Hand-over note after the visit to a builder of wafer process machines.

They want a small five-axis jointed robot arm, bolted to the machine's deck, that lifts wafer carriers from one station, swings round, tips or turns them, and sets them down in another. People do this now, and they bring dust. Volume is 300 arms a year.

What it must do:
- Carry 3 kg with the tool, taken at the flange face and balanced about the flange's axis.
- Reach 520 mm from its vertical axis to the flange.
- Swing 140° each way, tip the tool 100° each way and turn it 180° each way.
- Move every joint at 150°/s or more, and turn the tool at 250°/s.
- Repeat within ±0.05 mm.
- Park within 430 mm long, 370 wide and 620 high, mating plugs not counted.
- Weigh under 40 kg, so that two people can lift it in.
- Not drop its load when power is cut. Their release box has a 15-way D-sub plug.
- Run round the clock with one service stop a year.

What it must fit:
- The deck has four M8 holes on 222 × 209 mm, and two 8 mm dowel holes, each 23 mm inboard of a rear M8 hole along the 222 mm sides.
- Tools follow ISO 9409-1-31.5-4-M5. Four 3 mm air hoses and eleven signal wires must reach the tool, with no loops outside the arm.
- An 8 mm exhaust line draws air from inside the arm, so that dust stays in.
- A separate cabinet holds amplifiers for 200 V and 48 V motors, 24 V brake outputs and the safety stop.

Money: €9,000 works cost per arm, and at most €40,000 for tooling. We are a machining and sheet-metal shop that buys in its castings. Two fitters build the arms, so nothing may need a special assembly rig.

The designer's answer:

## What 3 kg at full stretch asks

The links are 185 mm from shoulder to elbow, 250 mm from elbow to wrist (set 18 mm off the elbow axis) and 85 mm from wrist to flange. The shoulder stands 66 mm ahead of the waist axis. Reach is 66 + 185 + 251 + 85 = 587 mm.

The worst case is the arm held out level. I estimate 6 kg for the upper arm, 6 kg for the forearm with its drives and 1.5 kg for the wrist:

- Shoulder: 9.81 × (6 × 0.093 + 6 × 0.265 + 1.5 × 0.465 + 3 × 0.521) = 43 N·m.
- Elbow: 9.81 × (6 × 0.08 + 1.5 × 0.28 + 3 × 0.336) = 19 N·m.
- Pitch: 9.81 × (1.5 × 0.03 + 3 × 0.085) = 3 N·m.

Waist and roll carry no gravity torque, because the waist is upright and the tool is balanced.

## Drive on one side, cables on the other

| Choice | Taken | Rejected, and why |
|---|---|---|
| Upper arm | Two cast halves astride shoulder and forearm: the far one driven, the near one for cables | One half with the cables through its reducers: the shoulder would need a hollow unit, whose large seals drag too much (below) |
| Gearing | Strain-wave units | Planetary gears: 3 arcmin of play is 0.45 mm at 520 mm |
| Elbow motor | In the forearm's root | In the upper arm: the motor is 98 mm long, a half is 81 mm deep, and only about 55 mm is free between the driven half's reducer wells |
| Roll motor | Frameless, on a hollow shaft | Housed servo: its solid shaft blocks the way for the tool lines |
| Main bodies | Sand-cast A356 | Milled from solid: the shoulder would start as 0.264 × 0.235 × 0.272 m × 2,700 = 46 kg. Die-casting dies for six bodies do not fit €40,000 |

The elbow motor's place costs 0.64 × 9.81 × 0.29 = 1.8 N·m at the shoulder, which is included above.

Parked, the upper arm points back and 20.5° down, and the forearm folds up over it. The shoulder must come 110° forward before the elbow may use its whole range, or the forearm can meet the base.

## Five drives against their loads

Continuous output is (motor × belt ratio × 0.97 − drag) × reducer ratio × 0.9. The drags are estimates.

| Axis | Working | Gives, N·m | Rated | Gravity | Motor rpm at the brief's speed |
|---|---|---|---|---|---|
| Waist | (0.477 × 50/24 × 0.97 − 0.5) × 80 × 0.9 | 33 | 25 | 0 | 4,167 |
| Shoulder | (0.637 × 36/24 × 0.97 − 0.15) × 80 × 0.9 | 56 | 50 | 43 | 3,000 |
| Elbow | (0.318 × 30/24 × 0.97 − 0.1) × 100 × 0.9 | 26 | 25 | 19 | 3,125 |
| Pitch | (0.159 × 0.97 − 0.04) × 100 × 0.9 | 10 | 7.8 | 3 | 2,500 |
| Roll | (0.25 − 0.07) × 50 × 0.9 | 8 | 3.2 | 0 | 2,083 |

The shoulder's drag settles the layout. With a hollow unit's 0.5 N·m it would give only 31 N·m, less than gravity. The cables therefore leave through the opposite journal, and the unit has a solid 14 mm shaft in one small seal. The waist has no such second side. Its hollow unit holds a liner of 25 mm bore for both looms.

The servos are rated at 3,000 rpm and run to 6,000. Shoulder, elbow and pitch have spring brakes.

## Stops for a runaway joint

A 12 mm hardened pin in the shoulder and another in the forearm run in arc grooves of the cable half, with rubber at the ends. At the forward limit the shoulder's 137 N·m peak and 43 N·m of gravity add up: 180 N·m at 56 mm radius is 3.2 kN. It acts 10.5 mm above the pin's root: 33.7 N·m / 170 mm³ = 199 MPa. The blow of the moving arm comes on top and is to be tested.

The cable half is tied to the driven half only through the elbow. A shoulder stop therefore also sends 180 / 0.185 = 970 N through the elbow's journal and reducer bearing. The two lie about 0.19 m apart, so it also tips the reducer's bearing with 970 × 0.19 = 184 N·m. That stays open: it must be checked against the maker's limit before release, and the halves tied directly if it is too much.

The waist has a steel dog and two rubber buffers, the pitch has rubber pads in the fork at 122°, 22° past its limit, and the roll has no stop: what keeps a runaway there from tearing the tool lines must still be settled.

## Getting hoses and wires to a turning tool

Both bundles leave the shoulder along its axis, cross a plate in the cable half, and enter the elbow along its axis. Over waist, shoulder and elbow they lie loose in a greased braid. At the waist the shorter bundle has 350 mm of free length and twists by 160 / 0.35 = 457° a metre. Jacketed cable usually gets 180°, so these looms are service parts. Their encoder cables are jacketed, and must be changed for a kind rated for this twist or get 160 / 180 = 0.89 m of free length there, 102.5 / 180 = 0.57 m at the shoulder and 135 / 180 = 0.75 m at the elbow.

From the forearm's root the hoses and wires lie singly over 400 mm. At the roll's limits they twist by 180 / 0.4 = 450° a metre, where a 3 mm hose bears 600. They enter the wrist along the pitch axis, so with the pitch at its limit as well the twist can reach (180 + 100) / 0.4 = 700° a metre. The controller therefore holds roll and pitch to the brief's 180° and 100°: limits of 200° and 120° would make it 320 / 0.4 = 800°. They leave through a 12.2 mm liner in the middle of the flange.

700° is still more than the hoses bear, so before release the free length must grow to at least 540 mm: 280 / 0.54 = 519° a metre. Room for the longer bow inside the forearm has to be worked out. The model doesn't have these changes yet: it still has 400 mm of free length, and the roll encoder's cable at about 17 mm radius instead of 20.

## Keeping the dust in

Covers sit on sponge squeezed from 1.5 to 1 mm. A ring runs in a groove at the waist seam as a labyrinth, and the exhaust draws air inward. The cable half has a clear cover, so clips and ties can be seen with the seal closed.

## Pieces for 300 a year

| Pieces | Material | Process | What it asks of the shape |
|---|---|---|---|
| Base, shoulder, two arm halves, forearm, wrist housing | A356 | Sand cast, machined, painted | 1.2° draft, 2 mm stock, walls mostly 6 mm or more |
| Arm, forearm and shoulder covers | 5052 | Laser cut, painted; one bent | Flat seats |
| Window | Polycarbonate, 4 mm | Routed | Open notches round steel sleeves |
| Connection box, lid, rear panel | DC01, 1.5 mm | Laser cut, bent, painted | Clinch nuts where the back is out of reach |
| Motor plates and bracket | S235, 4 mm | Laser cut, tapped; bracket bent | Slots to tension belts |
| Reducer pulleys | 6061 | Turned, grooves milled | Keyed; the waist's is screwed |
| Journals, spline carrier, input shaft | C45 | Turned; the shaft's bearing seat ground | Concentric seats |
| Tool flange, wrist liner | Stainless 303 | Turned | ISO hole pattern |
| Shims | Stainless 304 | Laser cut | One outline for each place, in several thicknesses |
| Buffers, pads | Nitrile | Cut from sheet | Flat blanks |
| Cable guides | Acetal | Laser cut | Rounded outline |

Patterns and core boxes for six castings are the main tooling. Motors, reducers, belts, bearings and connectors are bought. The size 11 roll unit is built to order.

## Building it and opening it again

1. Fit the shoulder with both its drives, lower it on the base and screw it from below.
2. Fit the rear box, lay the base's looms, and plug in the arm's looms behind the shoulder cover.
3. Build the wrist into the forearm. Screw the drive half to the shoulder's output, then the forearm to the drive half.
4. Push the cable half onto both journals, levelled by picked shims. Lay in the looms and close the covers.

In service the arm's looms part behind the shoulder cover, with the base left closed. Parting the signal plug clears the elbow, pitch and roll origins, which must then be set again.

## Verdict on the brief

| Target | Verdict |
|---|---|
| 3 kg | Met on continuous torque: 43 of 50, 19 of 25 and 3 of 7.8 N·m. Acceleration and the reducers' bearings are to be tested |
| Reach 520 mm | Met, 587 |
| Swing, tip and turn | Met once the arm is unfolded: 160°, and 100° and 180° as limited for the tool lines, each way. Tip and turn both at their limits must wait for the longer lines |
| Speeds | The four servos stay under 6,000 rpm; their torque above 3,000 rpm, and the speed limits of roll motor and reducers, are to be tested |
| ±0.05 mm | To be tested |
| Parked size | Met: 376 × 332 × 550 mm |
| Under 40 kg | Met by estimate, 33 kg |
| Holding without power | Three axes braked; to be tested. The roll has no brake, so an off-centre tool could turn |
| D-sub, deck, tool flange, 8 mm exhaust and the cabinet's supplies | Met: 15-way socket; 9 mm holes on 222 × 209 mm, 8 mm dowel holes 23 mm inboard; four M5 on 31.5 mm; 8 mm union; 200 V and 48 V motors, 24 V brakes. The D-sub's pin order must be asked of the buyer |
| Lines inside the arm | Not shown yet: the tool lines lie inside with 400 mm of free length, but room for the 540 mm they need has to be worked out |
| One service a year | Not met yet: the tool lines pass 600° a metre when roll and pitch are both at their limits, and the roll encoder's cable flexes at about 17 mm radius where 20 is usual, so its loop must be widened to 20 before release. To be tested: looms twist hard, and their encoder cables need the change above first. The lives of reducers and belts have yet to be worked out |
| Dust | To be tested |
| No special assembly rig | To be tested: pins and bearings need an ordinary press, and the wrist liner is held by its own bush while its bond cures |
| €9,000 and €40,000 | Not costed; sand casting, flat sheet parts and bought drives serve them, but castings, patterns and bought parts must be quoted and summed before release |

design.py (build123d, millimetres) builds the pieces and their assembly, and ends with product, the parts list, where each made piece names the folder of its shop programs. Its other words: bodies: what moves as one, the first standing still; joins: how the copies of a body hold; joints: a tree, each at 0 in the pose drawn; after: joints that move first; flexible: thin and springy; couples: gears, screws, belts and cables; order: each copy with the way it comes from, and how far; show: about six seconds of the product at work; stands: false if it is held, hung or bolted down; mounted: what a wall, door or bench holds; carries: the load of its use; yearly: how many are made in a year; spec: the ratings, loads, sizes and flows of such a product; drives: what moves each axis; tools: tool points with their payload; harnesses: wires and cables with their ends, holds and runs, cut to length; tolerances: datums, sizes and fits that matter, by piece. Part 1 of 4:

FILE: design.py
"""Five-axis wafer-handling arm: waist, shoulder, elbow, wrist pitch and tool roll."""

import math
from collections import defaultdict, namedtuple
from contextlib import contextmanager
from functools import cache

from build123d import *


# ---- Axes and pose
SHOULDER_X, SHOULDER_Z = -66, 348
ARM_LENGTH = 185
FORE_LENGTH, FORE_OFFSET = 250, -18
WRIST_LENGTH = 85
ARM_ANGLE, FORE_ANGLE, WRIST_ANGLE = -20.5, 120, 180  # from +x toward +z
WAIST_RANGE, PITCH_RANGE, ROLL_RANGE = 160, 100, 180  # each way; pitch and roll are held to these for the tool lines' sake
SHOULDER_RANGE = (0, 205)
ELBOW_FOLD = (-128, 142)  # from straight
OVERRUN = 2  # from the waist's limit to its stop; the roll has none

# ---- Shop sizes
DRAFT = 1.2
STOCK = 2  # on cast faces that are machined
WALL = 6
LEAD_IN = 0.5
EDGE_BREAK, MOUTH_BREAK = 0.4, 0.3  # on cut edges and counterbores that a hand meets
FIT = 0.02  # off a spigot
GRIP, SMALL_GRIP = 0.04, 0.015  # of an aluminium seat on a large and a small bearing; shoulders hold both endwise
BOND = 0.04  # play of a bonded seat
PITCH = {2: 0.4, 3: 0.5, 4: 0.7, 5: 0.8, 8: 1.25}
CLEAR = {2: 2.4, 3: 3.4, 4: 4.5, 8: 9}
SINK = {3: 6.9, 4: 9.2}  # countersinks for ISO 10642
CLINCH_HOLE = {3: 4.2, 4: 5.4}
Key = namedtuple("Key", "width length sunk hub")
KEYS = {6: Key(2, 6, 1.2, 1), 8: Key(3, 16, 1.8, 1.4), 10: Key(3, 16, 1.8, 1.4), 14: Key(5, 16, 3, 2.3)}  # DIN 6885 A, by shaft; servo makers give an 8 mm shaft the 3 mm key
COVER_T, GASKET_T, SQUEEZED = 2, 1.5, 1
SPACER = (6, 4.2)  # bonded to the cover round each screw, as thick as the squeezed sponge
WINDOW_PLAY, HOOK_PLAY = 0.6, 0.2  # of an open notch, where a screw is tightened on a sleeve that passes through the cover
TAG_T = 0.8  # ring terminal
SHEET_T, SHEET_R, CORNER_GAP = 1.5, 1.5, 0.25

# ---- Base
FOOT_L, FOOT_W, FOOT_T, FOOT_R = 245, 238, 18, 14
FOOT_BOLTS = (222, 209)
FOOT_DOWEL_X, FOOT_DOWEL_D = 88, 8
FOOT_RELIEF, FOOT_RELIEF_H = 134, 1.5
NOTCH_DEPTH, NOTCH_L = 2.5, 5  # V-notches mark the waist axis on both edges of the foot
DRUM_R, DRUM_ROOT_R, DRUM_BORE_R = 120, 120.5, 111
SEAM_Z, SEAM_GAP = 150, 1.5
LIP_R, LIP_SEAT, LIP_H, LIP_GROOVE = 113, 4, 8, (5, 3.5)  # labyrinth ring and the groove it runs in
LIP_ARC = 359.8
BLOCK_HALF = 93
BLOCK_X = FOOT_L / 2
COLLAR_L, COLLAR_TOP, COLLAR_WALL, COLLAR_R = 12, 147, 10, 2  # the box slips over it
COLLAR_PLAY, FLOOR_PLAY = 0.5, 0.3  # at each side, where a shim picked from 0.2 to 0.8 fills it under the screws, and below
FLOOR_T = 13  # thick enough to feed the foot and the pedestal's root as they freeze
PEDESTAL_R, PEDESTAL_BORE_R, PEDESTAL_T = 52, 44, 20
PEDESTAL_ROOT_R, PEDESTAL_ROOT_H = 63, 18
PEDESTAL_WINDOW = 52
BOTTOM_D, BOTTOM_PCD, BOTTOM_RECESS = 118, 104, 6
LUG_R, LUG_H = 103, 26
DOG_SIZE, DOG_R, DOG_SCREWS = (30, 20, 32), 94, 15  # the waist stop, cut from flat bar
WAIST_BUFFER = (7, 25, 10)  # on each flank of the lug
BASE_EARTH = (BLOCK_X + COLLAR_L - STOCK, 50, 17)

# ---- Rear box
BOX_X = (BLOCK_X + 0.5, 220)
BOX_Z = (10, 156)
LID_POST = 50
LID_HOLLOW = 22  # its front is curved to pass the shoulder's chin
LID_SCREW = (172, 79)
BOX_SCREW_X, BOX_SCREW_Z, BOX_SCREW_HOLE = 129, (21, 140), 5
PANEL_SCREW_Y, PANEL_SCREW_Z = 81, (24, 142)
BOX_FLANGE, RELIEF = 22, 3.5
SEAL_T, SEAL_SQUEEZE = 8, (1.8, 1.2)  # sponge between collar and shelf, and how far each presses it in
DSUB_AT, DSUB_SCREWS, DSUB_CUT, DSUB_SLOT = (198, 114), 33.3, (11.4, 28.8), 3.2  # D-sub size A to IEC 60807-3, mounted from behind
DSUB_FLANGE, DSUB_REAR, DSUB_NUT = (12.5, 39.1), (10.7, 27.5), 4
JACK_FLATS, JACK_H, JACK_STUD = 5, 4.5, 6
SOCKETS = {"Power": ((28, 130), 62), "Signal": ((36, 102), 46), "Tool": ((-42, 130), 30)}  # y, z and length: no plug fits another's socket
SOCKET_W, SOCKET_EAR, SOCKET_KEY = 18, 5, 4
UNIONS, EXHAUST_AT = [(y, z) for y in (-45, -27) for z in (88, 106)], (-36, 40)
Union = namedtuple("Union", "thread flats tube")
AIR_UNION, EXHAUST_UNION = Union(10, 13, 3), Union(16, 19, 8)
EARTH_AT, SITE_EARTH_AT = (56, 60), (56, 32)  # stud inside and terminal outside
BOX_POST, BOX_POST_L = (150, 0), 60
GROMMET_AT, GROMMET = (180, 48), (35, 28, 42, 2.2)  # hole, bore, flange and its thickness
BOARD_AT, BOARD_SIZE, BOARD_HOLES = (183, -22), (62, 96, 1.6), (53, 84)
BOARD_STANDOFF = 10
CELLS_AT, HOLDER_PEG, HOLDER_PEG_D = [(-10, -16), (10, -16)], (6, 23.2), 2.7  # two AA holders

# ---- Shoulder
SKIRT_R, SKIRT_Z = 117.5, SEAM_Z + SEAM_GAP
FLAT_HALF, FLAT_Z = 103, (171, 177)
CHEEK_Z, CHEEK_X, CHEEK_SLOPE, CHEEK_EDGE = 202, 58, 19, 7
COLUMN_HALF, COLUMN_EDGE = 75, 7
NOSE_X, NOSE_Z, CHIN_Z = -146, 228, 184
BACK_X = 4
DECK_X, DECK_Z, DECK_R = 50, 205, 115
KNEE_Z = DECK_Z + DECK_X - BACK_X
HATCH_HALF, HATCH_TOP, HATCH_X, HATCH_R = 65, 338, 104, 107
HATCH_RIM, GASKET_WEB = 12, 10
TURRET_FLOOR = 12
WAIST_LEADS_AT, LEAD_POST, LEAD_POST_L = (66, -56), (38, -50), 40
SHOULDER_EARTH = (88, -42)
JIG_HOLES, JIG_Z = 58, 190
MARK_SIZE, MARK_LINE = (8, 4, 0.5), (0.75, 0.3)

# ---- Upper arm; levels are distances from the arm's middle plane
ARM_R = (72, 66)  # at the shoulder and at the elbow
ARM_INNER, ARM_BEVEL, ARM_FACE = 79, 132, 160
FACE_R, FACE_SPAN, OPENING_R = 44.5, 193, 36
RIM_SCREW_R, RIM_SCREW_X = 40.5, 66.5
WINDOW_T = 4
ARM_HUB, ARM_LIP = 98, 8
ARM_WEB, WELL_WALL = 11, 11.5  # the web feeds the wall round a reducer as it freezes
PLATE_LEVEL, PLATE_T, PLATE_SIZE, PLATE_BITE = 128, 2, (144, 70), 38
PLATE_SCREWS = (60, 58)
GUIDE_R, GUIDE_X, GUIDE_CORNER, GUIDE_T = 31, (-20, 64), 21, 3
GUIDE_SCREW, GUIDE_POST = (44, 26), 20
CLIPS = {"Motor": (10, 10), "Tool": (12, -11)}  # bundle, place across the arm
CLIP_T, CLIP_W, CLIP_REACH = 1.2, 10, 8
CLIP_TIES, TIE_SLOT = 11, (4, 2)  # a cable tie on each side of a clip
ARM_EARTH = (47, 0)
TRIM_T, TRIM_DEPTH, TRIM_ARC = 0.8, 3, 100  # edge strip under the cables

# ---- Forearm
BEAM_R, BEAM_HALF = 41, 68
ELBOW_R, ELBOW_X, ELBOW_EDGE = 66, 57, 5
ELBOW_RELIEF, ELBOW_SOLE = 6, 12  # the block's back is drawn in to clear the shoulder cover's screws on an overrun
FORE_COVER_X, FORE_HATCH_X = 61, 72
FORE_SCREWS_X, FORE_SCREW_R = (66, 128, 190, 235), 35
FORE_INNER_SCREW_X = 76  # the screw nearest the elbow axis stands outside the upper arm's round end
FORE_PLUGS_X, FORE_PLUG_Y = (157, 183), 48
FORK_HALF, PAD_SIZE = 36, (20, 20, 3)
CHEEK_FACE = 42.5
WEB_T = 8
GATE_FLAT = 0.2  # where the runner is cut off
FORE_POSTS_X, FORE_POST_Z, BUNDLE_Z = (78, 133), 16, 26.5
FORE_EARTH, EARTH_PAD_STEP = (104, -60, -48.5), 4  # its boss is faced right across, so that the tag lies flat

# ---- Wrist
BARREL_R, NOSE_SEAT, NOSE_L = 32.5, 66, 15
HUB_R, HUB_HALF = 37.5, 33.5
HUB_BORE, HUB_FLOOR = 36, 8.5
BULKHEAD_X, STATOR_X, ENCODER_ROOM = 24, 36, 44
LEAD_HOLES = {"power": (-14, -8), "encoder": (-14, 8)}  # y and z in the bulkhead
LEAD_GROMMET = (6, 2.5, 13, 21)  # diameter, bore, from, to; it grips its lead, and stands out past the edge of the hole
CUP_Y, CUP_ROOM, CUP_WASHER_T = 19.5, 38, 3
FLANGE_D, FLANGE_PCD, FLANGE_RECESS, FLANGE_PIN = 40, 31.5, (20, 4), 5  # ISO 9409-1-31.5-4-M5
WRIST_LINER = (13.8, 12.2, 21, WRIST_LENGTH - FLANGE_RECESS[1])  # diameter, bore, from, to; it turns with the flange
LINER_SEAT, LINER_HEAD = 14, (17, 1)  # in the flange
BUSH_D, BUSH_RIM, BUSH_FIT, BUSH_PLAY = 16, (17, 1), 0.08, 0.35  # carries the liner's inner end; pressing it in takes 0.09 off the play
WRIST_GROMMET = (WRIST_LINER[1], 8, WRIST_LINER[3] - 6, WRIST_LINER[3])  # shuts the liner's mouth round the tool lines
READER_D, READER_PCD, READER_T, READER_EAR = 25, 21, 1.6, 7  # its cable leaves the back of the ear
SHIM_T = 0.5  # picked from 0.1 to 0.9, to set the pitch bearings and to bring the two arm journals level
CHEEK_BORE, CARRIER_D, CARRIER_PCD, CARRIER_T = 53, 65, 59, 4

# ---- Journals, bearings and stops
Bearing = namedtuple("Bearing", "bore d width")
BIG, SMALL = Bearing(50, 65, 7), Bearing(6, 19, 6)  # 6810 and 626
INPUT_SPAN = 11  # between the two bearings of the pitch input
INPUT_SEAL, SEAL_GAP = Bearing(6, 16, 4), 0.3  # lip seal between them, and its distance from the one that runs in the gear's grease
CAP_CORD, CAP_GLAND = 1, (51.6, 1.3)  # O-ring round the input cap, and its recess in the spline carrier
JOURNAL_PAD, JOURNAL_D, JOURNAL_PCD, JOURNAL_T = COLUMN_HALF + 1, 80, 68, 4
JOURNAL_BORE, JOURNAL_SHOULDER, JOURNAL_END = 42, 54, 99
JOURNAL_WALL, ARM_BEARING = 14, 85
CIRCLIP_GROOVE, CIRCLIP_T, CIRCLIP_WALL = (47, 2.15), 2, 5  # DIN 471 groove; a spiral ring has no lugs, and is 60 across as it goes on
RETAINER_D, RETAINER_BORE, RETAINER_PCD, RETAINER_T = 88, 61, 76, 3
STOP_R, STOP_PIN, STOP_PIN_L, STOP_L, STOP_GROOVE = 56, 12, 40, 16, 13  # ISO 8734 pin, and how far it stands out
STOP_GRIP, STOP_BOSS, STOP_VENT = 0.02, (24, 28), 5
BUFFER_T, BUFFER_L, BUFFER_GAP = 12, 12, 1  # height, length, and degrees from a limit to the buffer at the groove's end
PARK_BUFFER_L, PARK_GAP = 6, 0.3  # behind the parked arm
WAIST_LINER = (27, 25, 38, 202)  # diameter, bore, seat, top
POST_L, SHOULDER_POSTS = 70, [(-20, 236), (-22, 328)]

# ---- Junction behind the shoulder cover, where the arm's looms part from the base's
JUNCTION_X, JUNCTION_Z, JUNCTION_EDGE, JUNCTION_FOOT = (-44, -2), 284, -50, 20
JUNCTION_SCREWS = [(x, JUNCTION_Z - 13) for x in (-36, -20)]
JUNCTION_PLUGS = {  # no two are alike: housing, middle, cut-out that its fixed half snaps into
    "arm signal": ("DF11 2x11", (-23, 8), (24.4, 5.4)), "arm power": ("Micro-Fit 2x5", (-23, 19), (16.3, 7.3)),
    "arm brakes": ("Nano-Fit 2x4", (-11, 29.5), (11.4, 6.9)), "arm tool": ("DF11 2x6", (-23, -42), (14.4, 5.4))}
JUNCTION_UNIONS = [(x, y) for x in (-32, -14) for y in (-8, -26)]

# ---- Drives
Unit = namedtuple("Unit", "size ratio flange t pcd bolts bolt body front depth out low bore shaft out_d out_pcd out_bolts out_bolt in_d in_pcd")
UNIT_25 = Unit(25, 80, 115, 9, 102, 12, 4, 90, 90, 27.5, 21, 33.5, 29, 35, 76, 57, 12, 4, 42, 35.5)
# No cable passes the units of shoulder and elbow: they have a thin, solid input shaft in one small seal
SOLID_25 = UNIT_25._replace(bore=0, in_d=14, in_pcd=0)
UNIT_20 = Unit(20, 100, 95, 8, 84, 12, 3, 74, 74, 25.5, 19, 31.5, 0, 26, 62, 46, 8, 4, 10, 0)
UNIT_11 = Unit(11, 50, 62, 5, 56, 6, 3, 50, 46, 16, 12, 38, 15, 17, 36, 29, 4, 3, 17, 0)  # built to order with a plain input shaft, its sizes scaled from the larger units
PILOT = 3  # depth of an output's pilot
ROLL_PILOT = (22, 1.5)
Cup = namedtuple("Cup", "ratio d width pcd teeth_d depth boss bore boss_pcd boss_t hub")
CUP = Cup(100, 50, 6, 44, 35.6, 17.5, 23, 11, 17, 3, 14.6)  # ordered with its hub inward
O_CORD, O_DEPTH = 1.5, 1.2
Servo = namedtuple("Servo", "watts frame pilot pcd shaft length brake encoder grams")
WAIST_SERVO = Servo(150, 40, 30, 46, 8, 62, 0, 18, 530)
SHOULDER_SERVO = Servo(200, 60, 50, 70, 14, 50, 29, 18, 1150)
ELBOW_SERVO = Servo(100, 40, 30, 46, 8, 50, 30, 18, 640)
PITCH_SERVO = Servo(50, 40, 30, 46, 8, 37, 30, 18, 530)
SERVO_FLANGE, SERVO_SHAFT_L, SHAFT_FLAT = 5, 25, 0.5
STATOR_D, STATOR_BORE, STATOR_L, WINDING_L = 50, 35, 8, 4
ROTOR_BORE, AIR_GAP, ROTOR_PAST = 26, 0.6, 2
MOTOR_PLATE, MOTOR_SLOTS, SLOT_TRAVEL = (44, 60, 4), (24, 51), 3
MOTOR_WINDOW = (45, 43)
BRACKET_X, BRACKET_Y, BRACKET_Z = -8, 56.5, (294, 322)
BELT_PITCH, BELT_W, BELT_LAND, BELT_BACK = 5, 9, 0.57, 1.17  # HTD 5M
GROOVE_R, GROOVE_H, GROOVE_FLARE, GROOVE_TIP_R = 1.56, 2.16, 7, 0.48  # HTD 5M pulley: root radius, depth, degrees a flank, tip radius
PULLEY_L, PULLEY_FLANGE = 12, 1.5
PULLEY_HUB, PULLEY_WALL, PULLEY_SET = 7, 9, -9.5
BELT_FROM_INPUT, BELT_FROM_MOTOR = 7, 19
MOTOR_TEETH = 24
Belt = namedtuple("Belt", "length teeth")
WAIST_BELT, SHOULDER_BELT, ELBOW_BELT, PITCH_BELT = Belt(350, 50), Belt(350, 36), Belt(350, 30), Belt(300, 24)
KEY_FROM_MOTOR, KEY_FROM_INPUT = 15, 10
SHOULDER_SEAT, ELBOW_SEAT = 98, 92
SHOULDER_BELT_ANGLE = 263


# ---- Sizes that follow
def tan(angle):
    return math.tan(math.radians(angle))


def polar(r, angle, centre=(0, 0)):
    return centre[0] + r * math.cos(math.radians(angle)), centre[1] + r * math.sin(math.radians(angle))


def ring(pcd, count, start=0, centre=(0, 0)):
    return [polar(pcd / 2, start + 360 * k / count, centre) for k in range(count)]


def corners(length, width, centre=(0, 0)):
    return [(centre[0] + i * length / 2, centre[1] + j * width / 2) for i, j in ((-1, -1), (1, -1), (1, 1), (-1, 1))]


def pitch_r(teeth):
    return teeth * BELT_PITCH / (2 * math.pi)


def span(belt):
    """Distance between the two pulleys of a belt."""
    straight = belt.length - math.pi * (pitch_r(belt.teeth) + pitch_r(MOTOR_TEETH))
    return (straight + math.sqrt(straight**2 - 8 * (pitch_r(belt.teeth) - pitch_r(MOTOR_TEETH)) ** 2)) / 4


SHOULDER_AT, WRIST_AT = (SHOULDER_X, SHOULDER_Z), (FORE_LENGTH, FORE_OFFSET)
ELBOW_RANGE = tuple(a - (FORE_ANGLE - ARM_ANGLE) for a in ELBOW_FOLD)
ARM_MID = (ARM_LENGTH / 2, 0)
COLLAR_HALF, COLLAR_Z = BLOCK_HALF - SHEET_T - COLLAR_PLAY, (BOX_Z[0] + SHEET_T + FLOOR_PLAY, COLLAR_TOP)
DOG_ANGLE, LUG_FLANK = 180 - WAIST_RANGE - OVERRUN, DOG_SIZE[1] / 2 + WAIST_BUFFER[2]  # where the dog meets a buffer, and from there to the lug
PEDESTAL_Z = SKIRT_Z - UNIT_25.out
WAIST_MOTOR_AT = (span(WAIST_BELT), 0)
WAIST_MOTOR_Z = SKIRT_Z + UNIT_25.low + BELT_FROM_INPUT - BELT_FROM_MOTOR
SHOULDER_MOTOR_AT = polar(span(SHOULDER_BELT), SHOULDER_BELT_ANGLE, SHOULDER_AT)
SHOULDER_MOTOR_Y = SHOULDER_SEAT - UNIT_25.low - BELT_FROM_INPUT - BELT_FROM_MOTOR
ELBOW_BELT_ANGLE = math.degrees(math.asin(FORE_OFFSET / span(ELBOW_BELT)))
ELBOW_MOTOR_AT = polar(span(ELBOW_BELT), ELBOW_BELT_ANGLE)
ELBOW_MOTOR_Y = ELBOW_SEAT - UNIT_20.low - BELT_FROM_INPUT - BELT_FROM_MOTOR
PITCH_MOTOR_AT = (FORE_LENGTH - span(PITCH_BELT), FORE_OFFSET)
SPLINE_Y = CUP_Y + CUP.depth
INPUT_BEARINGS_Y = [SPLINE_Y + CUP.width + 0.5 + y for y in (0, INPUT_SPAN)]
SHOULDER_STOP_ANGLE, ELBOW_STOP_ANGLE = 240, 310
SHOULDER_STOP_AT, ELBOW_STOP_AT = polar(STOP_R, SHOULDER_STOP_ANGLE, SHOULDER_AT), polar(STOP_R, ELBOW_STOP_ANGLE)
BUFFERS = [  # piece, centre, the pin's angle as it touches, its way of travel and the buffer's length, in the cable arm
    ("Park buffer", (0, 0), SHOULDER_STOP_ANGLE - ARM_ANGLE - SHOULDER_RANGE[0] + PARK_GAP, 1, PARK_BUFFER_L),
    ("Stop buffer", (0, 0), SHOULDER_STOP_ANGLE - ARM_ANGLE - SHOULDER_RANGE[1] - BUFFER_GAP, -1, BUFFER_L),
    *(("Stop buffer", (ARM_LENGTH, 0), ELBOW_STOP_ANGLE + fold + s * BUFFER_GAP, s, BUFFER_L) for fold, s in zip(ELBOW_FOLD, (-1, 1))),
]
STOP_GROOVES = [(pair[0][1], *sorted(angle + s * math.degrees(length / STOP_R) for *_, angle, s, length in pair)) for pair in (BUFFERS[:2], BUFFERS[2:])]
STOP_FLOOR = JOURNAL_PAD + STOP_L + 1
RIM_SCREWS = corners(2 * RIM_SCREW_X, 2 * RIM_SCREW_R, ARM_MID) + ring(FACE_SPAN + 2 * RIM_SCREW_R, 2, 0, ARM_MID)
FORE_HOOKS = [(x, FORE_OFFSET + FORE_SCREW_R) for x in (FORE_INNER_SCREW_X, FORE_SCREWS_X[1])]  # under the folded upper arm: they stay in, and the cover slides under their heads
FORE_FIXINGS = [(x, FORE_OFFSET + s * FORE_SCREW_R) for s, row in ((-1, FORE_SCREWS_X), (1, FORE_SCREWS_X[2:])) for x in row]
FORE_SCREWS = FORE_FIXINGS + FORE_HOOKS
FORE_POSTS = [(x, FORE_OFFSET + s * FORE_POST_Z) for x in FORE_POSTS_X for s in (-1, 1)]
HATCH_SCREW_Y = (HATCH_HALF + COLUMN_HALF) / 2
DECK_SCREWS = [(80, -HATCH_SCREW_Y), (HATCH_X + 5.5, 0), (80, HATCH_SCREW_Y)]
BACK_SCREWS = [(s * HATCH_SCREW_Y, z) for s in (-1, 1) for z in (KNEE_Z + 11, HATCH_TOP)]
GUIDE_SCREWS = corners(ARM_LENGTH - 2 * GUIDE_SCREW[0], 2 * GUIDE_SCREW[1], ARM_MID)
CLIP_SCREWS = [(ARM_MID[0], at + math.copysign(d / 2 + CLIP_REACH, at)) for d, at in CLIPS.values()]
PANEL_X, SHELF_Z, BEND = BOX_X[1] - SHEET_T, BOX_Z[1] - SHEET_T, SHEET_T + SHEET_R
FLANGE_Z = (BOX_Z[0] + RELIEF, SHELF_Z - RELIEF)
LID_Z = (BOX_Z[1] + CORNER_GAP, BOX_Z[1] + LID_POST + SHEET_T)
LID_SKIRT = LID_Z[1] - LID_Z[0] - BEND - 2
LID_FRONT_HALF = BLOCK_HALF - BEND
LID_FRONT_R = (LID_FRONT_HALF**2 + LID_HOLLOW**2) / (2 * LID_HOLLOW)
LID_FRONT_AT = (BOX_X[0] + LID_HOLLOW - LID_FRONT_R, 0)
LID_FRONT_ANGLE = math.degrees(math.asin(LID_FRONT_HALF / (LID_FRONT_R + SHEET_T)))
LID_SCREWS = [(LID_SCREW[0], s * LID_SCREW[1]) for s in (-1, 1)]
PANEL_SCREWS = [(s * PANEL_SCREW_Y, z) for s in (-1, 1) for z in PANEL_SCREW_Z]
SOCKET_HOLES = [p for centre, length in SOCKETS.values() for p in ring(length + 2 * SOCKET_EAR, 2, 0, centre)]
DSUB_HOLES = ring(DSUB_SCREWS, 2, 90, DSUB_AT)
COVER_TOP = HATCH_TOP + 10
BRACKET_FOOT = (BRACKET_Z[0] - 10, BRACKET_Z[1] + 12)

ARM = Pos(SHOULDER_X, 0, SHOULDER_Z) * Rot(0, -ARM_ANGLE, 0)
NEAR_ARM, FAR_ARM = ARM * Rot(90, 0, 0), ARM * Rot(-90, 0, 0)
FORE = ARM * Pos(ARM_LENGTH, 0, 0) * Rot(0, ARM_ANGLE - FORE_ANGLE, 0)
WRIST = FORE * Pos(FORE_LENGTH, 0, FORE_OFFSET) * Rot(0, FORE_ANGLE - WRIST_ANGLE, 0)
WORLD = Location()

UP, DOWN, FAR, NEAR, REAR, FRONT = (0, 0, 1), (0, 0, -1), (0, 1, 0), (0, -1, 0), (1, 0, 0), (-1, 0, 0)
ON, UNDER = (Align.CENTER, Align.CENTER, Align.MIN), (Align.CENTER, Align.CENTER, Align.MAX)
CUT = Mode.SUBTRACT


def level(z):
    return Plane.XY.offset(z)


def side(y):
    """The plane at y, with x and z as its sketch axes."""
    return Plane.XZ.offset(-y)


def at_z(z, points):
    return [(x, y, z) for x, y in points]


def at_y(y, points):
    return [(x, y, z) for x, z in points]


def at_x(x, points):
    return [(x, y, z) for y, z in points]


def facing(point, out):
    """A place at the point with its z axis along out."""
    return Plane(point, x_dir=FAR if abs(out[0]) == 1 else REAR, z_dir=out).location


def drafted(outline, half, edge=0):
    """An outline in the XZ plane drawn to both sides with draft, its outer edges rounded."""
    with BuildPart() as body:
        extrude(outline, amount=half, dir=NEAR)
        draft([f for f in faces() if abs(f.normal_at().Y) < 0.5], Plane.XZ, DRAFT)
        if edge:
            fillet(faces().sort_by(Axis.Y)[0].edges(), edge)
        mirror(about=Plane.XZ)
    return body.part


def boss(points, out, d, height, mode=Mode.ADD):
    """Round cast bosses whose tops lie at the points, wider toward their roots."""
    with Locations(*[facing(p, out) for p in points]):
        Cone(d / 2 + height * tan(DRAFT), d / 2, height, align=UNDER, mode=mode)


# ---- Outer shapes of the castings, with their machining stock
def drum_blend(r=5):
    with BuildPart() as blend:
        with BuildSketch(Plane.XZ):
            with Locations((DRUM_R + r - 0.5, FOOT_T + r - 0.5)):
                Rectangle(r + 2, r + 2, align=Align.MAX)
                Circle(r, mode=CUT)
        revolve(axis=Axis.Z)
        Box(FOOT_L - 6, FOOT_W - 6, 100, mode=Mode.INTERSECT)
    return blend.part


@cache
def base_skin():
    top = SEAM_Z + STOCK
    with BuildPart() as skin:
        with BuildSketch(level(-STOCK)):
            with Locations((STOCK / 2, 0)):
                Rectangle(FOOT_L + STOCK, FOOT_W)
            fillet(vertices().group_by(Axis.X)[0], FOOT_R)
            fillet(vertices().group_by(Axis.X)[-1], 6)
        extrude(amount=FOOT_T + STOCK)
        draft([f for f in faces() if abs(f.normal_at().Z) < 0.5], level(-STOCK), DRAFT)
        fillet(faces().sort_by(Axis.Z)[-1].edges(), 2.5)
        add(drum_blend())
        with Locations((0, 0, -STOCK)):
            Cone(DRUM_ROOT_R, DRUM_ROOT_R - (top + STOCK) * tan(DRAFT), top + STOCK, align=ON)
        with BuildSketch(Plane.YZ):  # rear block
            with Locations((0, -STOCK)):
                Trapezoid(2 * (BLOCK_HALF + SEAM_Z * tan(DRAFT)), SEAM_Z + 2 * STOCK, 90 - DRAFT, align=(Align.CENTER, Align.MIN))
        extrude(amount=BLOCK_X + STOCK)
        fillet([e for e in edges(Select.NEW) if e.center().X < BLOCK_HALF and e.bounding_box().size.Z > 100], 25)
        with BuildSketch(Plane.YZ):  # collar
            with Locations((0, sum(COLLAR_Z) / 2)):
                RectangleRounded(2 * BLOCK_HALF, COLLAR_Z[1] - COLLAR_Z[0] + 2 * STOCK, 4)
        extrude(amount=BLOCK_X + COLLAR_L)
    return skin.part


def hatch_line(lift=0):
    """The seat of the shoulder cover in side view: deck, slope and back, lifted off square."""
    slide = lift * tan(22.5)
    return [(200, DECK_Z + lift), (DECK_X + slide, DECK_Z + lift), (BACK_X + lift, KNEE_Z + slide), (BACK_X + lift, 450)]


def behind_hatch(lift):
    with BuildSketch(Plane.XZ) as room:
        Polygon(*hatch_line(lift)[::-1], (200, 450), align=None)
    return room.sketch


def column_outline(inset=0):
    r = (BACK_X - NOSE_X) / 2
    centre, r, chin = (NOSE_X + r, SHOULDER_Z), r - inset, CHIN_Z + inset
    nose, crown = (NOSE_X + inset, NOSE_Z + inset * tan(22.5)), polar(r, 30, centre)
    with BuildSketch(Plane.XZ) as outline:
        with BuildLine():
            Polyline((nose[0], SHOULDER_Z), nose, (nose[0] + nose[1] - chin, chin), (DECK_X + 20, chin), (DECK_X + 20, crown[1] - (DECK_X + 20 - crown[0]) * tan(60)), crown)
            ThreePointArc(crown, polar(r, 90, centre), (nose[0], SHOULDER_Z))
        make_face()
        fillet([v for v in vertices() if v.Y < 300 and v.X > nose[0] + 1], 10)
        fillet(vertices().sort_by_distance((*nose, 0))[0], 36 - inset)
    return outline.sketch


def cheeks(inset=0):
    """The drum with its two flats, under the slope that clears the upper arm."""
    with BuildPart() as drum:
        with BuildSketch(level(SKIRT_Z + TURRET_FLOOR)):
            Circle(SKIRT_R - inset)
            Rectangle(300, 2 * (FLAT_HALF - inset), mode=Mode.INTERSECT)
            fillet([v for v in vertices() if abs(v.Y) > 1], 16)
        extrude(amount=130)
        with BuildSketch(Plane.XZ, mode=Mode.PRIVATE) as slope:
            z = CHEEK_Z + FLAT_HALF * tan(DRAFT) - inset
            Polygon((CHEEK_X, z), (-130, z + (CHEEK_X + 130) * tan(CHEEK_SLOPE)), (-130, 100), (130, 100), (130, z), align=None)
            fillet(vertices().sort_by_distance((CHEEK_X, z, 0))[0], 60)
        add(drafted(slope.sketch, 130), mode=Mode.INTERSECT)
        top = [f for f in faces() if f.normal_at().Z > 0.5]
        fillet([e for f in top for e in f.edges() if sum(e in g.edges() for g in top) == 1], CHEEK_EDGE - inset / 2)
    return drum.part


@cache
def shoulder_skin():
    with BuildPart() as column:
        add(cheeks())
        add(drafted(column_outline(), COLUMN_HALF, COLUMN_EDGE))
        fillet(edges(Select.NEW), 5)
    with BuildPart() as skin:
        with Locations((0, 0, SKIRT_Z - STOCK)):
            Cylinder(SKIRT_R, 40, align=ON)
        with BuildSketch(Plane.YZ):  # ledges under the flats
            Polygon((SKIRT_R + 1, 0), (SKIRT_R + 1, FLAT_Z[0]), (FLAT_HALF - 1, FLAT_Z[1]), (1 - FLAT_HALF, FLAT_Z[1]), (-SKIRT_R - 1, FLAT_Z[0]), (-SKIRT_R - 1, 0), align=None)
        extrude(amount=130, both=True, mode=Mode.INTERSECT)
        add(column.part)
        with BuildSketch(level(CHIN_Z)):  # deck
            Circle(DECK_R)
            Rectangle(DECK_R + 1, 2 * COLUMN_HALF, align=(Align.MIN, Align.CENTER), mode=Mode.INTERSECT)
        extrude(amount=DECK_Z + 5 - CHIN_Z)
        extrude(behind_hatch(STOCK), amount=COLUMN_HALF + 1, both=True, mode=CUT)
        boss(at_y(SHOULDER_SEAT + STOCK, [SHOULDER_AT]), FAR, UNIT_25.flange + 1, SHOULDER_SEAT + STOCK - COLUMN_HALF + 1)
        boss(at_y(-JOURNAL_PAD - STOCK, [SHOULDER_AT]), NEAR, JOURNAL_D + 2, 4)
        boss(at_y(-JOURNAL_PAD - STOCK, [SHOULDER_STOP_AT]), NEAR, STOP_BOSS[0] - 4, 4)
    return skin.part


def oval(z, length, r0, r1):
    """A section of the upper arm: two arcs, length apart, and their tangents."""
    a, b, turn = (ARM_MID[0] - length / 2, 0), (ARM_MID[0] + length / 2, 0), math.degrees(math.acos((r0 - r1) / length))
    with BuildSketch(level(z)) as section:
        with BuildLine():
            ThreePointArc(polar(r0, turn, a), polar(r0, 180, a), polar(r0, -turn, a))
            Line(polar(r0, -turn, a), polar(r1, -turn, b))
            ThreePointArc(polar(r1, -turn, b), polar(r1, 0, b), polar(r1, turn, b))
            Line(polar(r1, turn, b), polar(r0, turn, a))
        make_face()
    return section.sketch


def arm_section(z, inset=0):
    return oval(z, ARM_LENGTH, *(r - inset - (z - ARM_INNER) * tan(DRAFT) for r in ARM_R))


@cache
def arm_skin():
    """Either half of the upper arm, its oval face up."""
    with BuildPart() as skin:
        loft([arm_section(ARM_INNER - STOCK), arm_section(ARM_BEVEL), oval(ARM_FACE + STOCK, FACE_SPAN, FACE_R - 1.5, FACE_R - 1.5)], ruled=True)
        fillet([e for e in edges() if abs(e.center().Z - ARM_BEVEL) < 0.01], 6)
    return skin.part


def beam_outline(r, start, plane=Plane.XZ, corner=0):
    with BuildSketch(plane) as outline:
        with BuildLine():
            Polyline(polar(r, 90, WRIST_AT), (start, FORE_OFFSET + r), (start, FORE_OFFSET - r), polar(r, -90, WRIST_AT))
            ThreePointArc(polar(r, -90, WRIST_AT), polar(r, 0, WRIST_AT), polar(r, 90, WRIST_AT))
        make_face()
        if corner:
            fillet(vertices().group_by(Axis.X)[0], corner)
    return outline.sketch


def elbow_outline(inset=0):
    r, x, back = ELBOW_R - inset, ELBOW_X - inset, ELBOW_R - ELBOW_RELIEF - inset
    heel, sole = polar(r, 45), (ELBOW_SOLE, -r)
    start = polar(back, 45 + math.degrees(math.acos(back / r)))
    stop = polar(back, math.degrees(math.atan2(-r, ELBOW_SOLE) - math.acos(back / math.hypot(*sole))))
    with BuildSketch(Plane.XZ) as outline:
        with BuildLine():
            Polyline(stop, sole, (x, -r), (x, heel[1] + heel[0] - x), heel, start)
            ThreePointArc(start, (-back, 0), stop)
        make_face()
        fillet(vertices().group_by(Axis.X)[-1], 9 - inset / 2)
        fillet([vertices().sort_by_distance((*p, 0))[0] for p in (heel, sole)], 20 - inset)
    return outline.sketch


@cache
def forearm_skin():
    with BuildPart() as skin:
        add(drafted(elbow_outline(), COLUMN_HALF, ELBOW_EDGE))
        add(drafted(beam_outline(BEAM_R + 1, 20), BEAM_HALF + STOCK))
        boss([(0, ELBOW_SEAT + STOCK, 0)], FAR, UNIT_20.flange + 1, ELBOW_SEAT + STOCK - COLUMN_HALF + 1)
        boss([(0, -JOURNAL_PAD - STOCK, 0)], NEAR, JOURNAL_D + 2, 4)
        boss(at_y(-JOURNAL_PAD - STOCK, [ELBOW_STOP_AT]), NEAR, STOP_BOSS[0] - 4, 4)
    return skin.part


@cache
def wrist_skin():
    with BuildSketch(Plane.XZ) as hub:
        Circle(HUB_R)
    with BuildPart() as skin:
        add(drafted(hub.sketch.rotate(Axis.Y, 180), HUB_HALF + STOCK))
        with Locations(facing((0, 0, 0), REAR) * Rot(0, 0, 90)):
            Cylinder(BARREL_R, NOSE_SEAT + STOCK, align=ON)
    return skin.part


# ---- Machined features. A seat is a round recess cut in from a point; a fit is bored H7 and has a lead-in.
Seat = namedtuple("Seat", "name points out d depth cored fit island", defaults=(0, False, 0))
Holes = namedtuple("Holes", "name points out kind d depth through mouth", defaults=(False, 0))


def cut_seats(seats):
    for s in seats:
        with Locations(*[facing(p, s.out) for p in s.points]):
            r, inner, lead = s.d / 2, s.island / 2, LEAD_IN * s.fit
            mouth = [(r, -lead), (r + lead, 0)] if s.fit else [(r, 0)]
            add(turned([(inner, 0), (inner, -s.depth), (r, -s.depth), *mouth]), mode=CUT)


def cut_holes(rows):
    """Kinds: drill and ream at d; tap and sink for a screw of size d. mouth is the point angle of the tool that breaks the edge."""
    for h in rows:
        with Locations(*[facing(p, h.out) for p in h.points]):
            Cylinder((CLEAR[h.d] if h.kind == "sink" else h.d) / 2, h.depth, align=UNDER, mode=CUT)
            if h.kind == "tap" and not h.through:
                Cylinder((h.d - PITCH[h.d]) / 2, h.depth + 3 * PITCH[h.d], align=UNDER, mode=CUT)
            if h.kind == "sink":
                Cone(1, SINK[h.d] / 2, SINK[h.d] / 2 - 1, align=UNDER, mode=CUT)
            if h.mouth:
                r = h.d / 2 + MOUTH_BREAK
                Cone(1, r, (r - 1) / tan(h.mouth / 2), align=UNDER, mode=CUT)


def faces_at(part, point, out):
    """The flat faces that look along out at the level of the point, the widest first."""
    flat = part.faces().filter_by(GeomType.PLANE)
    found = [f for f in flat if f.normal_at().dot(Vector(out)) > 0.9999 and abs((f.center() - Vector(point)).dot(Vector(out))) < 0.01]
    return sorted(found, key=lambda f: -f.outer_wire().length)


def rim_at(part, point, out):
    return [e for f in faces_at(part, point, out) for e in f.outer_wire().edges()]


def turned(profile):
    """A solid of revolution from (radius, z) corners."""
    with BuildPart() as body:
        with BuildSketch(Plane.XZ):
            Polygon(*profile, align=None)
        revolve(axis=Axis.Z)
    return body.part


def named(*rows):
    return {row.name: row for row in rows}


def spot(name, points, out, d, cored=0):
    """A cast pad faced down to the points."""
    return Seat(name, [tuple(Vector(p) + Vector(out) * STOCK) for p in points], out, d, STOCK, cored)


def unit_seats(name, unit, point, out, depth):
    return [Seat(f"{name} O-ring", [point], out, unit.body + 4, O_DEPTH, unit.body - 5),
            Seat(f"{name} bore", [tuple(Vector(point) - Vector(out) * O_DEPTH)], out, unit.body, depth - O_DEPTH, unit.body - 5, True)]


def journal_seats(centre, stop):
    return [spot("journal pad", at_y(-JOURNAL_PAD, [centre]), NEAR, JOURNAL_D + 4, BIG.bore - 5), spot("stop pad", at_y(-JOURNAL_PAD, [stop]), NEAR, STOP_BOSS[0] + 2),
            Seat("journal bore", at_y(-JOURNAL_PAD, [centre]), NEAR, BIG.bore, JOURNAL_WALL, BIG.bore - 5, True)]


def journal_holes(centre, stop):
    return [Holes("journal", at_y(-JOURNAL_PAD, ring(JOURNAL_PCD, 6, 0, centre)), NEAR, "tap", 4, 9),
            Holes("stop", at_y(-JOURNAL_PAD, [stop]), NEAR, "ream", STOP_PIN - STOP_GRIP, STOP_PIN_L - STOP_L),
            Holes("stop vent", at_y(-JOURNAL_PAD, [stop]), NEAR, "drill", STOP_VENT, STOP_BOSS[1], True)]


def hollow_joint(centre, stop, unit, seat):
    """In the room of shoulder or forearm: the thick wall behind the journal, and both cored bores."""
    boss(at_y(JOURNAL_WALL - JOURNAL_PAD, [centre]), FAR, JOURNAL_D + 2, JOURNAL_WALL, CUT)
    boss(at_y(STOP_BOSS[1] - JOURNAL_PAD, [stop]), FAR, *STOP_BOSS, CUT)
    for out, d, reach in ((NEAR, BIG.bore - 5, JOURNAL_PAD), (FAR, unit.body - 5, seat)):
        with Locations(facing((centre[0], out[1] * (reach + STOCK), centre[1]), out)):
            Cylinder(d / 2, 34, align=UNDER)


# ---- Base
@cache
def base_room():
    top, ceiling = SEAM_Z + STOCK, PEDESTAL_Z - PEDESTAL_T
    apex = (LUG_FLANK / math.sin(math.radians(DOG_ANGLE)), 0)
    with BuildPart() as room:
        with BuildSketch(Plane.YZ):  # round the pedestal
            crown = (UNIT_25.out_d / 2 + WALL, PEDESTAL_Z + PILOT + STOCK)
            Polygon((0, top), (0, crown[1]), crown, (PEDESTAL_R, PEDESTAL_ROOT_H), (PEDESTAL_ROOT_R, PEDESTAL_ROOT_H), (PEDESTAL_ROOT_R + 12, FLOOR_T), (DRUM_BORE_R + 2, FLOOR_T),
                    (DRUM_BORE_R, top), align=None)
            fillet([v for v in vertices() if v.Y < 30], 4)
        revolve(axis=Axis.Z)
        add(turned([(0, -STOCK), (PEDESTAL_BORE_R, -STOCK), (37, ceiling + 1), (33, ceiling + 1), (33, ceiling - STOCK), (16, ceiling - STOCK), (16, top - 5), (0, top - 5)]))
        with Locations(facing((0, 0, PEDESTAL_ROOT_H + 5 + PEDESTAL_WINDOW / 2), REAR)):
            Cylinder(PEDESTAL_WINDOW / 2, PEDESTAL_ROOT_R, align=ON)
        for (width, height), z, start, end in (((2 * (BLOCK_HALF - WALL), SEAM_Z - 9 - FLOOR_T), FLOOR_T + 1, 66, BLOCK_X - WALL),
                                               ((2 * (COLLAR_HALF - COLLAR_WALL), COLLAR_Z[1] - COLLAR_Z[0] - 2 * COLLAR_WALL - 2), COLLAR_Z[0] + COLLAR_WALL + 1, 90, BLOCK_X + COLLAR_L)):
            with BuildSketch(Plane.YZ.offset(start)):  # cable way to the box
                with Locations((0, z + height / 2)):
                    RectangleRounded(width, height, 6)
            extrude(amount=end - start)
        with BuildSketch(level(SEAM_Z - LIP_SEAT + STOCK)):  # lug of the waist stop
            Polygon(apex, *[(BLOCK_X - 1, s * (BLOCK_X - 1 - apex[0]) * tan(DOG_ANGLE)) for s in (-1, 1)], align=None)
            Circle(LUG_R - STOCK, mode=CUT)
        extrude(amount=-LUG_H - STOCK, mode=CUT)
    return room.part


LUG_SEAT = Seat("lug, to clear the motor", [(0, 0, SEAM_Z - LIP_SEAT)], UP, 2 * LUG_R, LUG_H + 1, island=2 * PEDESTAL_ROOT_R)
BASE_SEATS = [
    spot("pedestal", [(0, 0, PEDESTAL_Z + PILOT)], UP, UNIT_25.body + 2, 32),
    Seat("output pilot", [(0, 0, PEDESTAL_Z + PILOT)], UP, UNIT_25.out_d, PILOT, 32, True),
    Seat("liner bore", [(0, 0, PEDESTAL_Z)], UP, WAIST_LINER[2], PEDESTAL_T + STOCK, 32, True),
    Seat("ring seat", [(0, 0, SEAM_Z)], UP, 2 * LIP_R + 0.1, LIP_SEAT, 2 * (LUG_R - STOCK)),
    Seat("earth pad", [(BLOCK_X + COLLAR_L, *BASE_EARTH[1:])], REAR, 20, STOCK),
    Seat("bottom recess", [(0, 0, 0)], DOWN, BOTTOM_D, BOTTOM_RECESS, 2 * PEDESTAL_BORE_R - 2),
    spot("screw seat", [(0, 0, PEDESTAL_Z - PEDESTAL_T)], DOWN, 68, 32),
]
BASE_HOLES = named(
    Holes("floor bolts", at_z(0, corners(*FOOT_BOLTS)), DOWN, "drill", CLEAR[8], FOOT_T, True),
    Holes("bolt seat", at_z(FOOT_T, corners(*FOOT_BOLTS)), UP, "flat", 16, 2, mouth=118),  # only a long drill reaches past the rear block to break its edge
    Holes("dowels", [(FOOT_DOWEL_X, s * FOOT_BOLTS[1] / 2, 0) for s in (-1, 1)], DOWN, "ream", FOOT_DOWEL_D, FOOT_T, True),
    Holes("output", at_z(PEDESTAL_Z, ring(UNIT_25.out_pcd, UNIT_25.out_bolts)), UP, "drill", CLEAR[4], PEDESTAL_T, True),
    Holes("bottom plate", at_z(BOTTOM_RECESS, ring(BOTTOM_PCD, 4, 45)), DOWN, "tap", 4, 8),
    Holes("earth", [BASE_EARTH], REAR, "tap", 4, 8),
    Holes("plugs", [(109, s * 76, SEAM_Z) for s in (-1, 1)], UP, "tap", 4, 8, True),
    *(Holes(name, at_y(out[1] * COLLAR_HALF, [(BOX_SCREW_X, z) for z in BOX_SCREW_Z]), out, "tap", 4, 7.5) for name, out in (("box near", NEAR), ("box far", FAR))),
)


@cache
def make_base():
    with BuildPart() as base:
        add(base_skin())
        add(base_room(), mode=CUT)
        split(bisect_by=level(0))
        split(bisect_by=level(SEAM_Z), keep=Keep.BOTTOM)
        Box(FOOT_RELIEF, 300, 2 * FOOT_RELIEF_H, mode=CUT)
        with BuildSketch(Plane.YZ.offset(BLOCK_X)):  # rear face round the collar
            with Locations((0, sum(COLLAR_Z) / 2)):
                Rectangle(300, 300)
                RectangleRounded(2 * COLLAR_HALF, COLLAR_Z[1] - COLLAR_Z[0], COLLAR_R, mode=CUT)
        extrude(amount=20, mode=CUT)
        chamfer(rim_at(base.part, (0, 0, 0), DOWN) + rim_at(base.part, (0, 0, SEAM_Z), UP), EDGE_BREAK)
        chamfer([e for e in rim_at(base.part, (0, 0, FOOT_RELIEF_H), DOWN) if abs(e.center().Y) > BLOCK_HALF], EDGE_BREAK)
        chamfer([e for e in rim_at(base.part, (BLOCK_X, 0, 0), REAR) if e.bounding_box().size.Z > FOOT_T], EDGE_BREAK)
        for s in (-1, 1):
            tip = (0, s * (FOOT_W / 2 - NOTCH_L), FOOT_RELIEF_H)
            with Locations(tip):
                Cone(NOTCH_DEPTH, 0, NOTCH_DEPTH, align=ON, mode=CUT)
            with BuildSketch(Plane(tip, x_dir=REAR, z_dir=NEAR)):
                Polygon((-NOTCH_DEPTH, 0), (NOTCH_DEPTH, 0), (0, NOTCH_DEPTH), align=None)
            extrude(amount=-2 * s * NOTCH_L, mode=CUT)
        cut_seats([*BASE_SEATS, LUG_SEAT])
        cut_holes(BASE_HOLES.values())
    return base.part

# ---- Shoulder
@cache
def shoulder_room():
    with BuildPart() as hatch:
        with BuildSketch(level(DECK_Z - 20)):
            Circle(HATCH_R)
            Rectangle(2 * HATCH_X, 2 * HATCH_HALF, mode=Mode.INTERSECT)
        extrude(amount=HATCH_TOP - DECK_Z + 20)
        extrude(behind_hatch(-HATCH_RIM - 2), amount=100, both=True, mode=Mode.INTERSECT)
        extrude(behind_hatch(STOCK), amount=100, both=True, mode=CUT)
    with BuildPart() as room:
        add(cheeks(WALL + 1))
        add(drafted(column_outline(WALL), COLUMN_HALF - WALL, 3))
        extrude(behind_hatch(-HATCH_RIM), amount=COLUMN_HALF + 1, both=True, mode=CUT)
        add(hatch.part)
        hollow_joint(SHOULDER_AT, SHOULDER_STOP_AT, UNIT_25, SHOULDER_SEAT)
        with BuildSketch(Plane.YZ.offset(BRACKET_X - 1)):  # ledge for the motor bracket
            with Locations((BRACKET_Y + 6, sum(BRACKET_Z) / 2)):
                RectangleRounded(30, BRACKET_Z[1] - BRACKET_Z[0] + 20, 5)
        extrude(amount=-9, mode=CUT)
        boss(at_x(BRACKET_X + STOCK, [(BRACKET_Y, z) for z in BRACKET_Z]), REAR, 15, 4, CUT)
        boss(at_z(WAIST_MOTOR_Z + STOCK, [*corners(*MOTOR_SLOTS, WAIST_MOTOR_AT), SHOULDER_EARTH]), UP, 13, 14, CUT)
        with BuildSketch(level(SKIRT_Z - STOCK)):  # reducer, motor and its leads pass the floor
            Circle(UNIT_25.body / 2 - 2.5)
            with Locations(WAIST_MOTOR_AT):
                RectangleRounded(*MOTOR_WINDOW, 4)
            with Locations(WAIST_LEADS_AT):
                Circle(15)
        extrude(amount=28)
    return room.part


SHOULDER_SEATS = [
    *unit_seats("waist", UNIT_25, (0, 0, SKIRT_Z), DOWN, TURRET_FLOOR),
    Seat("labyrinth", [(0, 0, SKIRT_Z)], DOWN, 2 * LIP_R - SHEET_T + LIP_GROOVE[0], LIP_GROOVE[1], island=2 * LIP_R - SHEET_T - LIP_GROOVE[0]),
    spot("reducer face", at_y(SHOULDER_SEAT, [SHOULDER_AT]), FAR, UNIT_25.flange + 4, UNIT_25.body - 5),
    *unit_seats("shoulder", UNIT_25, (SHOULDER_X, SHOULDER_SEAT, SHOULDER_Z), FAR, SHOULDER_SEAT - COLUMN_HALF + WALL),
    *journal_seats(SHOULDER_AT, SHOULDER_STOP_AT),
    spot("motor and earth pads", at_z(WAIST_MOTOR_Z, [*corners(*MOTOR_SLOTS, WAIST_MOTOR_AT), SHOULDER_EARTH]), UP, 16),
    spot("bracket pads", at_x(BRACKET_X, [(BRACKET_Y, z) for z in BRACKET_Z]), REAR, 16),
]
SHOULDER_HOLES = named(
    Holes("waist", at_z(SKIRT_Z, ring(UNIT_25.pcd, UNIT_25.bolts, 15)), DOWN, "tap", 4, TURRET_FLOOR, True),
    Holes("waist stop", at_z(SKIRT_Z, ring(DOG_SCREWS, 2, 0, (-DOG_R, 0))), DOWN, "tap", 8, TURRET_FLOOR, True),
    Holes("lead post", at_z(SKIRT_Z, [LEAD_POST]), DOWN, "tap", 4, TURRET_FLOOR, True),
    Holes("shoulder", at_y(SHOULDER_SEAT, ring(UNIT_25.pcd, UNIT_25.bolts, 15, SHOULDER_AT)), FAR, "tap", 4, 8.5),
    *journal_holes(SHOULDER_AT, SHOULDER_STOP_AT),
    Holes("motor", at_z(WAIST_MOTOR_Z, corners(*MOTOR_SLOTS, WAIST_MOTOR_AT)), UP, "tap", 4, 9),
    Holes("earth", at_z(WAIST_MOTOR_Z, [SHOULDER_EARTH]), UP, "tap", 4, 9),
    Holes("bracket", at_x(BRACKET_X, [(BRACKET_Y, z) for z in BRACKET_Z]), REAR, "tap", 4, 10, True),
    Holes("deck", at_z(DECK_Z, DECK_SCREWS), UP, "tap", 4, 8.5),
    Holes("back", at_x(BACK_X, BACK_SCREWS), REAR, "tap", 4, 8.5),
    *(Holes(name, at_y(out[1] * FLAT_HALF, ring(JIG_HOLES, 2, 0, (0, JIG_Z))), out, "tap", 5, WALL + 1, True) for name, out in (("transport near", NEAR), ("transport far", FAR))),
)


@cache
def make_shoulder():
    with BuildPart() as shoulder:
        add(shoulder_skin())
        add(shoulder_room(), mode=CUT)
        split(bisect_by=level(SKIRT_Z))
        chamfer(rim_at(shoulder.part, (0, 0, SKIRT_Z), DOWN), EDGE_BREAK)
        extrude(behind_hatch(0), amount=COLUMN_HALF + 6, both=True, mode=CUT)
        cut_seats(SHOULDER_SEATS)
        cut_holes(SHOULDER_HOLES.values())
    return shoulder.part


# ---- Upper arm
@cache
def arm_hollow():
    with BuildPart() as room:
        loft([arm_section(ARM_INNER + WALL, WALL), arm_section(ARM_BEVEL - 2, WALL), oval(ARM_FACE - ARM_LIP, FACE_SPAN, FACE_R - 1, FACE_R - 1)], ruled=True)
        fillet(faces().sort_by(Axis.Z)[0].edges(), 3)
        extrude(oval(ARM_FACE - ARM_LIP, FACE_SPAN, OPENING_R, OPENING_R), amount=ARM_LIP + STOCK)
    return room.part


ARM_AXES = [(0, 0), (ARM_LENGTH, 0)]
ARM_OUTPUTS = [("shoulder", ARM_AXES[0], UNIT_25, SHOULDER_SEAT + UNIT_25.out), ("elbow", ARM_AXES[1], UNIT_20, ELBOW_SEAT + UNIT_20.out)]


@cache
def cable_arm_room():
    with BuildPart() as room:
        add(arm_hollow())
        for centre, r in zip(ARM_AXES, ARM_R):  # bearing hubs
            boss(at_z(ARM_HUB, [centre]), UP, 2 * r, ARM_HUB - ARM_INNER, CUT)
        boss(at_z(PLATE_LEVEL + STOCK, corners(*PLATE_SCREWS, ARM_MID)), UP, 10, PLATE_LEVEL - ARM_INNER, CUT)
        with Locations(*at_z(ARM_INNER - STOCK, ARM_AXES)):
            Cylinder(28, 22, align=ON)
    return room.part


CABLE_ARM_SEATS = [
    Seat("retainer recess", at_z(ARM_INNER, ARM_AXES), DOWN, RETAINER_D + 1, ARM_BEARING - ARM_INNER, 56),
    Seat("bearing seat", at_z(ARM_BEARING, ARM_AXES), DOWN, BIG.d, BIG.width, 56, True),
    Seat("circlip room", at_z(ARM_BEARING + BIG.width, ARM_AXES), DOWN, BIG.d - 3, ARM_HUB - ARM_BEARING - BIG.width + 0.5, 56),
    spot("posts", at_z(PLATE_LEVEL, corners(*PLATE_SCREWS, ARM_MID)), UP, 12),
]
RIM_HOLES = Holes("rim", at_z(ARM_FACE, RIM_SCREWS), UP, "tap", 4, ARM_LIP, True)
CABLE_ARM_HOLES = named(
    RIM_HOLES,
    Holes("retainers", at_z(ARM_BEARING, [p for c in ARM_AXES for p in ring(RETAINER_PCD, 4, 45, c)]), DOWN, "tap", 3, 6),
    Holes("plate", at_z(PLATE_LEVEL, corners(*PLATE_SCREWS, ARM_MID)), UP, "tap", 3, 7),
)


@cache
def make_cable_arm():
    with BuildPart() as arm:
        add(arm_skin())
        add(cable_arm_room(), mode=CUT)
        split(bisect_by=level(ARM_INNER))
        split(bisect_by=level(ARM_FACE), keep=Keep.BOTTOM)
        for centre, start, end in STOP_GROOVES:  # the stop pins run in these
            with BuildSketch(level(ARM_INNER)):
                SlotArc(Edge.make_three_point_arc(*(polar(STOP_R, a, centre) for a in (start, (start + end) / 2, end))), STOP_GROOVE)
            extrude(amount=STOP_FLOOR - ARM_INNER, dir=UP, mode=CUT)
        cut_seats(CABLE_ARM_SEATS)
        cut_holes(CABLE_ARM_HOLES.values())
    return arm.part


@cache
def drive_arm_room():
    with BuildPart() as room:
        add(arm_hollow())
        for (_, centre, unit, face), r in zip(ARM_OUTPUTS, ARM_R):
            boss(at_z(face + ARM_WEB - 1, [centre]), UP, 2 * (r - WALL + 1), face + ARM_WEB - ARM_INNER, CUT)
            boss(at_z(face + ARM_WEB + STOCK, [centre]), UP, unit.out_pcd + 9, 4, CUT)
            well, pad, eye, roof = r - WELL_WALL, unit.out_d / 2 + 4, unit.shaft / 2 + 2.5, face - PILOT + 1
            with Locations(centre):  # the reducer stands in this well
                add(turned([(0, ARM_INNER - STOCK), (well + 1, ARM_INNER - STOCK), (well, roof - 2), (well - 2, roof), (pad, roof), (pad, roof - 1 - STOCK), (eye, roof - 1 - STOCK), (eye, face + 20), (0, face + 20)]))
    return room.part


DRIVE_ARM_SEATS = [seat for name, centre, unit, face in ARM_OUTPUTS for seat in (
    spot(f"{name} pad", at_z(face - PILOT, [centre]), DOWN, unit.out_d + 10, unit.shaft + 5),
    Seat(f"{name} pilot", at_z(face - PILOT, [centre]), DOWN, unit.out_d, PILOT, unit.shaft + 5, True),
    spot(f"{name} screw seat", at_z(face + ARM_WEB, [centre]), UP, unit.out_pcd + 11, unit.shaft + 5))]
DRIVE_ARM_HOLES = named(RIM_HOLES, *(Holes(name, at_z(face + ARM_WEB, ring(unit.out_pcd, unit.out_bolts, 0, centre)), UP, "drill", CLEAR[4], ARM_WEB, True) for name, centre, unit, face in ARM_OUTPUTS))


@cache
def make_drive_arm():
    with BuildPart() as arm:
        add(arm_skin())
        add(drive_arm_room(), mode=CUT)
        split(bisect_by=level(ARM_INNER))
        split(bisect_by=level(ARM_FACE), keep=Keep.BOTTOM)
        cut_seats(DRIVE_ARM_SEATS)
        cut_holes(DRIVE_ARM_HOLES.values())
    return arm.part


# ---- Forearm
FORK_ANGLE = 122  # each way, where the wrist's barrel meets its stop pads


def fork_outline(wall=0):
    """What the wrist's barrel sweeps, and its stop pads."""
    apex = (FORE_LENGTH - (BARREL_R + PAD_SIZE[2] + wall) / math.sin(math.radians(FORK_ANGLE)), FORE_OFFSET)
    upper, lower = polar(70, FORK_ANGLE, apex), polar(70, -FORK_ANGLE, apex)
    with BuildSketch(Plane.XZ) as outline:
        Polygon(apex, lower, (FORE_LENGTH + 60, lower[1]), (FORE_LENGTH + 60, upper[1]), upper, align=None)
        fillet(vertices().sort_by_distance((*apex, 0))[0], 10 - wall)
    return outline.sketch


FORE_MOTORS = [("elbow motor", ELBOW_MOTOR_AT, ELBOW_MOTOR_Y), ("pitch motor", PITCH_MOTOR_AT, CHEEK_FACE)]


@cache
def forearm_room():
    inner = BEAM_R - WALL
    with BuildPart() as room:
        add(drafted(elbow_outline(WALL), COLUMN_HALF - WALL, 3))
        extrude(beam_outline(inner, 30), amount=BEAM_HALF - WALL - 1, both=True)
        extrude(beam_outline(inner, FORE_HATCH_X, corner=4), amount=BEAM_HALF + STOCK, both=True)
        extrude(fork_outline(WALL), amount=CHEEK_FACE - 1, both=True, mode=CUT)
        hollow_joint((0, 0), ELBOW_STOP_AT, UNIT_20, ELBOW_SEAT)
        for (_, centre, y), (start, end) in zip(FORE_MOTORS, ((FORE_HATCH_X - 1, FORE_POSTS_X[1] + 13), (FORE_POSTS_X[1] + 6, 205))):
            with BuildSketch(side(y - 1)):  # web that carries the motors
                with Locations(((start + end) / 2, FORE_OFFSET)):
                    Rectangle(end - start, 2 * BEAM_R)
            extrude(amount=WEB_T - 1, mode=CUT)
            boss(at_y(y + STOCK, corners(*MOTOR_SLOTS, centre)), FAR, 13, 4, CUT)
        with Locations((FORE_POSTS_X[1] + 9.5, ELBOW_MOTOR_Y, FORE_OFFSET)):  # step between the two webs
            Box(7, 4, 2 * BEAM_R, mode=CUT)
        with BuildSketch(side(0)):
            with Locations(*[centre for _, centre, _ in FORE_MOTORS]):
                RectangleRounded(*MOTOR_WINDOW, 4)
        extrude(amount=-50)
        for out in (NEAR, FAR):
            boss(at_y(out[1] * (BEAM_HALF + STOCK), FORE_SCREWS), out, 9, 16, CUT)
            boss(at_y(out[1] * (CHEEK_FACE + STOCK), [WRIST_AT]), out, CARRIER_D - 0.5, 4, CUT)
        boss([tuple(Vector(FORE_EARTH) + Vector(NEAR) * STOCK)], NEAR, 11, 14, CUT)
        with BuildSketch(side(0)):
            with Locations(WRIST_AT):
                Circle(CHEEK_BORE / 2 - 2.5)
        extrude(amount=50, both=True)
    return room.part
